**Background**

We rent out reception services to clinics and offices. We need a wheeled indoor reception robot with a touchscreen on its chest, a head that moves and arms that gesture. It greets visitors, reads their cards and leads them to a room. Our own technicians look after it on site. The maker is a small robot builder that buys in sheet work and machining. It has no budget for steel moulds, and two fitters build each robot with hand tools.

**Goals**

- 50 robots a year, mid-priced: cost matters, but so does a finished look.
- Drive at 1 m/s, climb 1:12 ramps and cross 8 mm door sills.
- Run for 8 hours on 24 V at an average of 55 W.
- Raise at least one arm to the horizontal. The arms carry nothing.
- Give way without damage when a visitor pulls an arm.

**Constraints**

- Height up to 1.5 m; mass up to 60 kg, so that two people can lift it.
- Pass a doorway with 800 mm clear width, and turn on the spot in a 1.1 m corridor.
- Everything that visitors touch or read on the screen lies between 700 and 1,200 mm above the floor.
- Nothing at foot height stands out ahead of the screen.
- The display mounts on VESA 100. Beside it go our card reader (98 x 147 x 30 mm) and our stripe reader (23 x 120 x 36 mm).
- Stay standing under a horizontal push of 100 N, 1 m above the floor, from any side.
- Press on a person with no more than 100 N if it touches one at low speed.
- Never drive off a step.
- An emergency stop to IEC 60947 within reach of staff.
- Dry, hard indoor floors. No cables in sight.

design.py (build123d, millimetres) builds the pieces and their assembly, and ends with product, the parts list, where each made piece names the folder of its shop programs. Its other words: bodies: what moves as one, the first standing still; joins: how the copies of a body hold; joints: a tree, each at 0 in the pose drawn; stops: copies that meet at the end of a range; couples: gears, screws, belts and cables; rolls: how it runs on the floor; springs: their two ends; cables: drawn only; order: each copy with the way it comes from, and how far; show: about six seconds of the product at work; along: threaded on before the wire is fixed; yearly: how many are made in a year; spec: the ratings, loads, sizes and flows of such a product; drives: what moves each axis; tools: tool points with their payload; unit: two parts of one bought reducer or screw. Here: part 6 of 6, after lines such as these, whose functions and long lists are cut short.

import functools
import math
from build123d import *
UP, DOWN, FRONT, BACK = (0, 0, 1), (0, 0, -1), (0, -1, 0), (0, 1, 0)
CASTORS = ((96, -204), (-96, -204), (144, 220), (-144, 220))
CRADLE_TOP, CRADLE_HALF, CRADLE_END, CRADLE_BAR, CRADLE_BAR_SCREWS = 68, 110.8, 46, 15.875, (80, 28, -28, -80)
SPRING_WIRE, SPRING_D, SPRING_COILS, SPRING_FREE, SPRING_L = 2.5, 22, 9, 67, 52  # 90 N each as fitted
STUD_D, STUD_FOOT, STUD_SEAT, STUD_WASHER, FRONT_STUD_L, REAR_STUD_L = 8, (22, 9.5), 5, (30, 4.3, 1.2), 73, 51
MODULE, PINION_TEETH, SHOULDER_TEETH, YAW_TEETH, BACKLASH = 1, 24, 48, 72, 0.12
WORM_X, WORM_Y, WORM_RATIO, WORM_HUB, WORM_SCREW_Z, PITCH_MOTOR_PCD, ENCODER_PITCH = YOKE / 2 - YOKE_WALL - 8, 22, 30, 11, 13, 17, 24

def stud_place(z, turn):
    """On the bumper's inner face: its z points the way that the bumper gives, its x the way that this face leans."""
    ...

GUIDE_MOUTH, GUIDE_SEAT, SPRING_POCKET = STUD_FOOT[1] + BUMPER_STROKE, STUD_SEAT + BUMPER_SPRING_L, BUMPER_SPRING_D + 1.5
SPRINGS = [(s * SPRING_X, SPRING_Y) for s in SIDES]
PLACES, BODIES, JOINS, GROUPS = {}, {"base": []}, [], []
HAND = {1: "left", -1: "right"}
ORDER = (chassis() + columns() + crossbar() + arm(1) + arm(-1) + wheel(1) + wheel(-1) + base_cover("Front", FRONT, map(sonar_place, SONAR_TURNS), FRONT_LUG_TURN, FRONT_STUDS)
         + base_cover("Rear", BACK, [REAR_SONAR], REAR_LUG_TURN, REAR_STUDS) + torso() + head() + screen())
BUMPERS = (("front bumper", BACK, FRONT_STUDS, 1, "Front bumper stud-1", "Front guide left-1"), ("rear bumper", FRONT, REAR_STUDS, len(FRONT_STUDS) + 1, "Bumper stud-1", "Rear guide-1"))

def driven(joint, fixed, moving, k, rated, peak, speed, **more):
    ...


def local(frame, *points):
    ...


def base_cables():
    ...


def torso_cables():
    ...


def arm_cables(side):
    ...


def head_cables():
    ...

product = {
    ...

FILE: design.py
    "springs": [
        *({"copy": f"Cradle spring-{n}", "from": ["cradle", [x, y, CRADLE_TOP]], "to": ["base", [x, y, CRADLE_TOP + SPRING_L]]} for n, (x, y) in enumerate(SPRINGS, 1)),
        *({"copy": f"Bumper spring-{n}", "from": [body, list(foot)], "to": ["base", list(cup)]}
          for body, _, studs, start, *_ in BUMPERS for n, stud in enumerate(studs, start) for foot, cup in [local(stud_place(*stud), (0, 0, STUD_SEAT), (0, 0, GUIDE_SEAT))]),
    ],
    "couples": [
        *({"follows": f"{hand} shoulder rotor", "drive": f"{hand} shoulder", "ratio": -SHOULDER_TEETH / PINION_TEETH, "between": [f"Shoulder pinion-{k}", f"Shoulder gear-{k}"]} for k, hand in enumerate(HAND.values(), 1)),
        {"follows": "yaw rotor", "drive": "head yaw", "ratio": -YAW_TEETH / PINION_TEETH, "between": ["Pinion-1", "Yaw gear-1"]},
        {"follows": "pitch rotor", "drive": "head pitch", "ratio": WORM_RATIO, "between": ["Worm-1", "Worm wheel-1"], "unit": True},
    ],
    "drives": [
        *(driven(f"{hand} wheel", "Drive motor", "Drive motor shaft", k, 7.5, 15, 570, brake=True) for k, hand in enumerate(HAND.values(), 1)),
        *(driven(f"{hand} shoulder", "Shoulder servo", "Shoulder servo shaft", k, 6, 9, 60) for k, hand in enumerate(HAND.values(), 1)),
        *(driven(f"{hand} elbow", "Elbow servo", "Elbow horn", k, 2, 4, 90) for k, hand in enumerate(HAND.values(), 1)),
        driven("head yaw", "Yaw motor", "Yaw motor shaft", 1, 1.5, 3, 90),
        driven("head pitch", "Pitch motor", "Pitch motor shaft", 1, 2, 3, 60),
    ],
    "tools": [{"on": f"Palm cap-{k}", "at": list(place.position), "payload_kg": 0} for k, place in enumerate(PLACES["Palm cap"], 1)],  # the arms only gesture
    "rolls": {"along": list(FRONT), "wheels": [["left wheel", "Tyre-1"], ["right wheel", "Tyre-2"], *([f"castor wheel {k}", f"Castor wheel-{k}"] for k in range(1, len(CASTORS) + 1))]},
    "order": GROUPS + ORDER,
    # Rails
    #   24 V battery: pack to power board by two leads of 4 mm2, with a 40 A fuse on the pack's terminal and 30 A on the board.
    #     The socket and the dock contacts charge it at 6 A, each through its own diodes, and a 10 A fuse.
    #   Ground: a lead of 4 mm2, sized to those fuses, ties the battery's minus from an M4 terminal on the power board to a ring lug on the bare chassis.
    #   24 V logic, 4 A: through a 5 A fuse, the power switch and the main relay to the logic converter. Its 12 V, 10 A go to the fuse block, which has a way for each of
    #     two computers and the touchscreen (3 A), hub, amplifier and the body board's controller (2 A), and two fans (1 A).
    #   24 V motors: through two relays in series, each held by one closed contact of the rear stop button and one of the front, in series. A third relay latches them: after a stop, only the reset button closes them.
    #     That latch holds only while the body board's heartbeat comes in: with its lead off, or its controller hung or in reset, the motors are cut and the brakes fall.
    #     20 A fuse, 2.5 mm2: wheel driver, 7.5 A a motor at peak.
    #     10 A fuse, 1.5 mm2: servo converter. Its 12 V, 20 A go to the body board, which fuses each arm (7.5 A, 1 mm2; two servos of 3 A at peak) and the neck (4 A; two motors of 1.5 A).
    #   24 V brakes, 0.8 A, 1.5 A fuse: from the stop buttons' own contacts through the brake relay, never from the motor rail, so that turning motors can't hold them open.
    #     The brake release feeds them from ahead of the power switch: it works with the robot stopped or off.
    #     At a tenth of the charge the computers halt and the body board lets the main relay go, and with it every other relay and rail. The 0.5 mA that still flow leave that reserve for months.
    #   12 V lights, 0.4 A in the base and 0.2 A in the torso, and 5 V sensors, 0.3 A: from the body board, each lead behind a resettable fuse of 0.5 or 0.75 A.
    # Who serves what
    #   Wheel motors, with their Hall sensors and encoders: wheel driver, one 7 mm cable each; the driver hangs on the right computer's CAN port. Each brake has its own lead to the power board.
    #     The driver's brake output calls the brake relay, and its enable input is high only while the stop circuit is closed and the body board drives it, which it ceases to do at a bump or a drop.
    #     A plug in the charging socket bridges its third pole, which inhibits the driver: the robot can't drive off on its lead.
    #   Shoulder and elbow servos, with their encoders: body board, RS-485 and 12 V in one cable an arm, through shoulder shaft and elbow stem.
    #     The ring encoder on each shoulder shaft hangs on the same bus, and tells where the arm is after its clutch has slipped. A forced elbow gives way at its servo's current limit.
    #   Yaw motor and yaw encoder: a bridge and an input of the body board, a cable each. Pitch motor and pitch encoder: the same, in one cable through the neck sleeve.
    #   Sonars and drop sensors (a second RS-485 bus), bumper switches (a loop for each bumper, closed at rest, with an 8k2 end resistor) and bumper lights:
    #     body board, one cable down the right riser and from sensor to sensor.
    #   Belly and chest lights: body board. It also reads the stop circuit, and the voltage between the two relays, which shows a welded contact and the pack's charge.
    #   Scanner and body board: USB hub, on the right computer, which has the floor camera too.
    #     The robot runs at up to 1 m/s only over floor that the floor camera has seen. Within 0.5 m of anything, turning on the spot and backward it creeps at 0.15 m/s,
    #     from which it stops within 20 mm (6 of delay, 7 of braking at 1.6 m/s2), inside the bumpers' stroke and the lead of the drop sensors.
    #   Touchscreen, whose hub serves readers, bezel camera and web camera, and face display, whose hub serves face camera and microphones: left computer. Speakers: amplifier.
    #   Stop button, power switch, reset button and brake release: power board, one cable of six cores up the left riser, behind the 5 A fuse.
    #     A lead of four cores goes on from the rear stop button to the front one.
    # Each lead has a plug, leads to a cover have a loop to set it down by, and ties hold the harness to posts and columns; these aren't drawn
    "cables": base_cables() + torso_cables() + arm_cables(1) + arm_cables(-1) + head_cables(),
    "show": [
        {"move": {"roll": 300}, "seconds": 1.5},
        {"move": {"head pitch": -15, "right elbow": 20}, "seconds": 0.6},
        {"move": {"head pitch": 15, "left shoulder": 90, "left elbow": 80, "right shoulder": -20}, "seconds": 1.5},
        {"move": {"left elbow": 15, "head yaw": 55, "head pitch": 0}, "seconds": 0.9},
        {"move": {"left elbow": 70, "head yaw": -30, "right shoulder": 10, "right elbow": -20}, "seconds": 1},
        {"move": {"left shoulder": 0, "left elbow": 0, "head yaw": 0, "right shoulder": 0, "right elbow": 0}, "seconds": 1.5},
    ],
    "spec": {"grams": 52000,
             "size": [650, None, 1320], "volts": 24, "watts": 55, "run_hours": 8, "mates": [["Screen bracket-1", "VESA 100"]]},
}
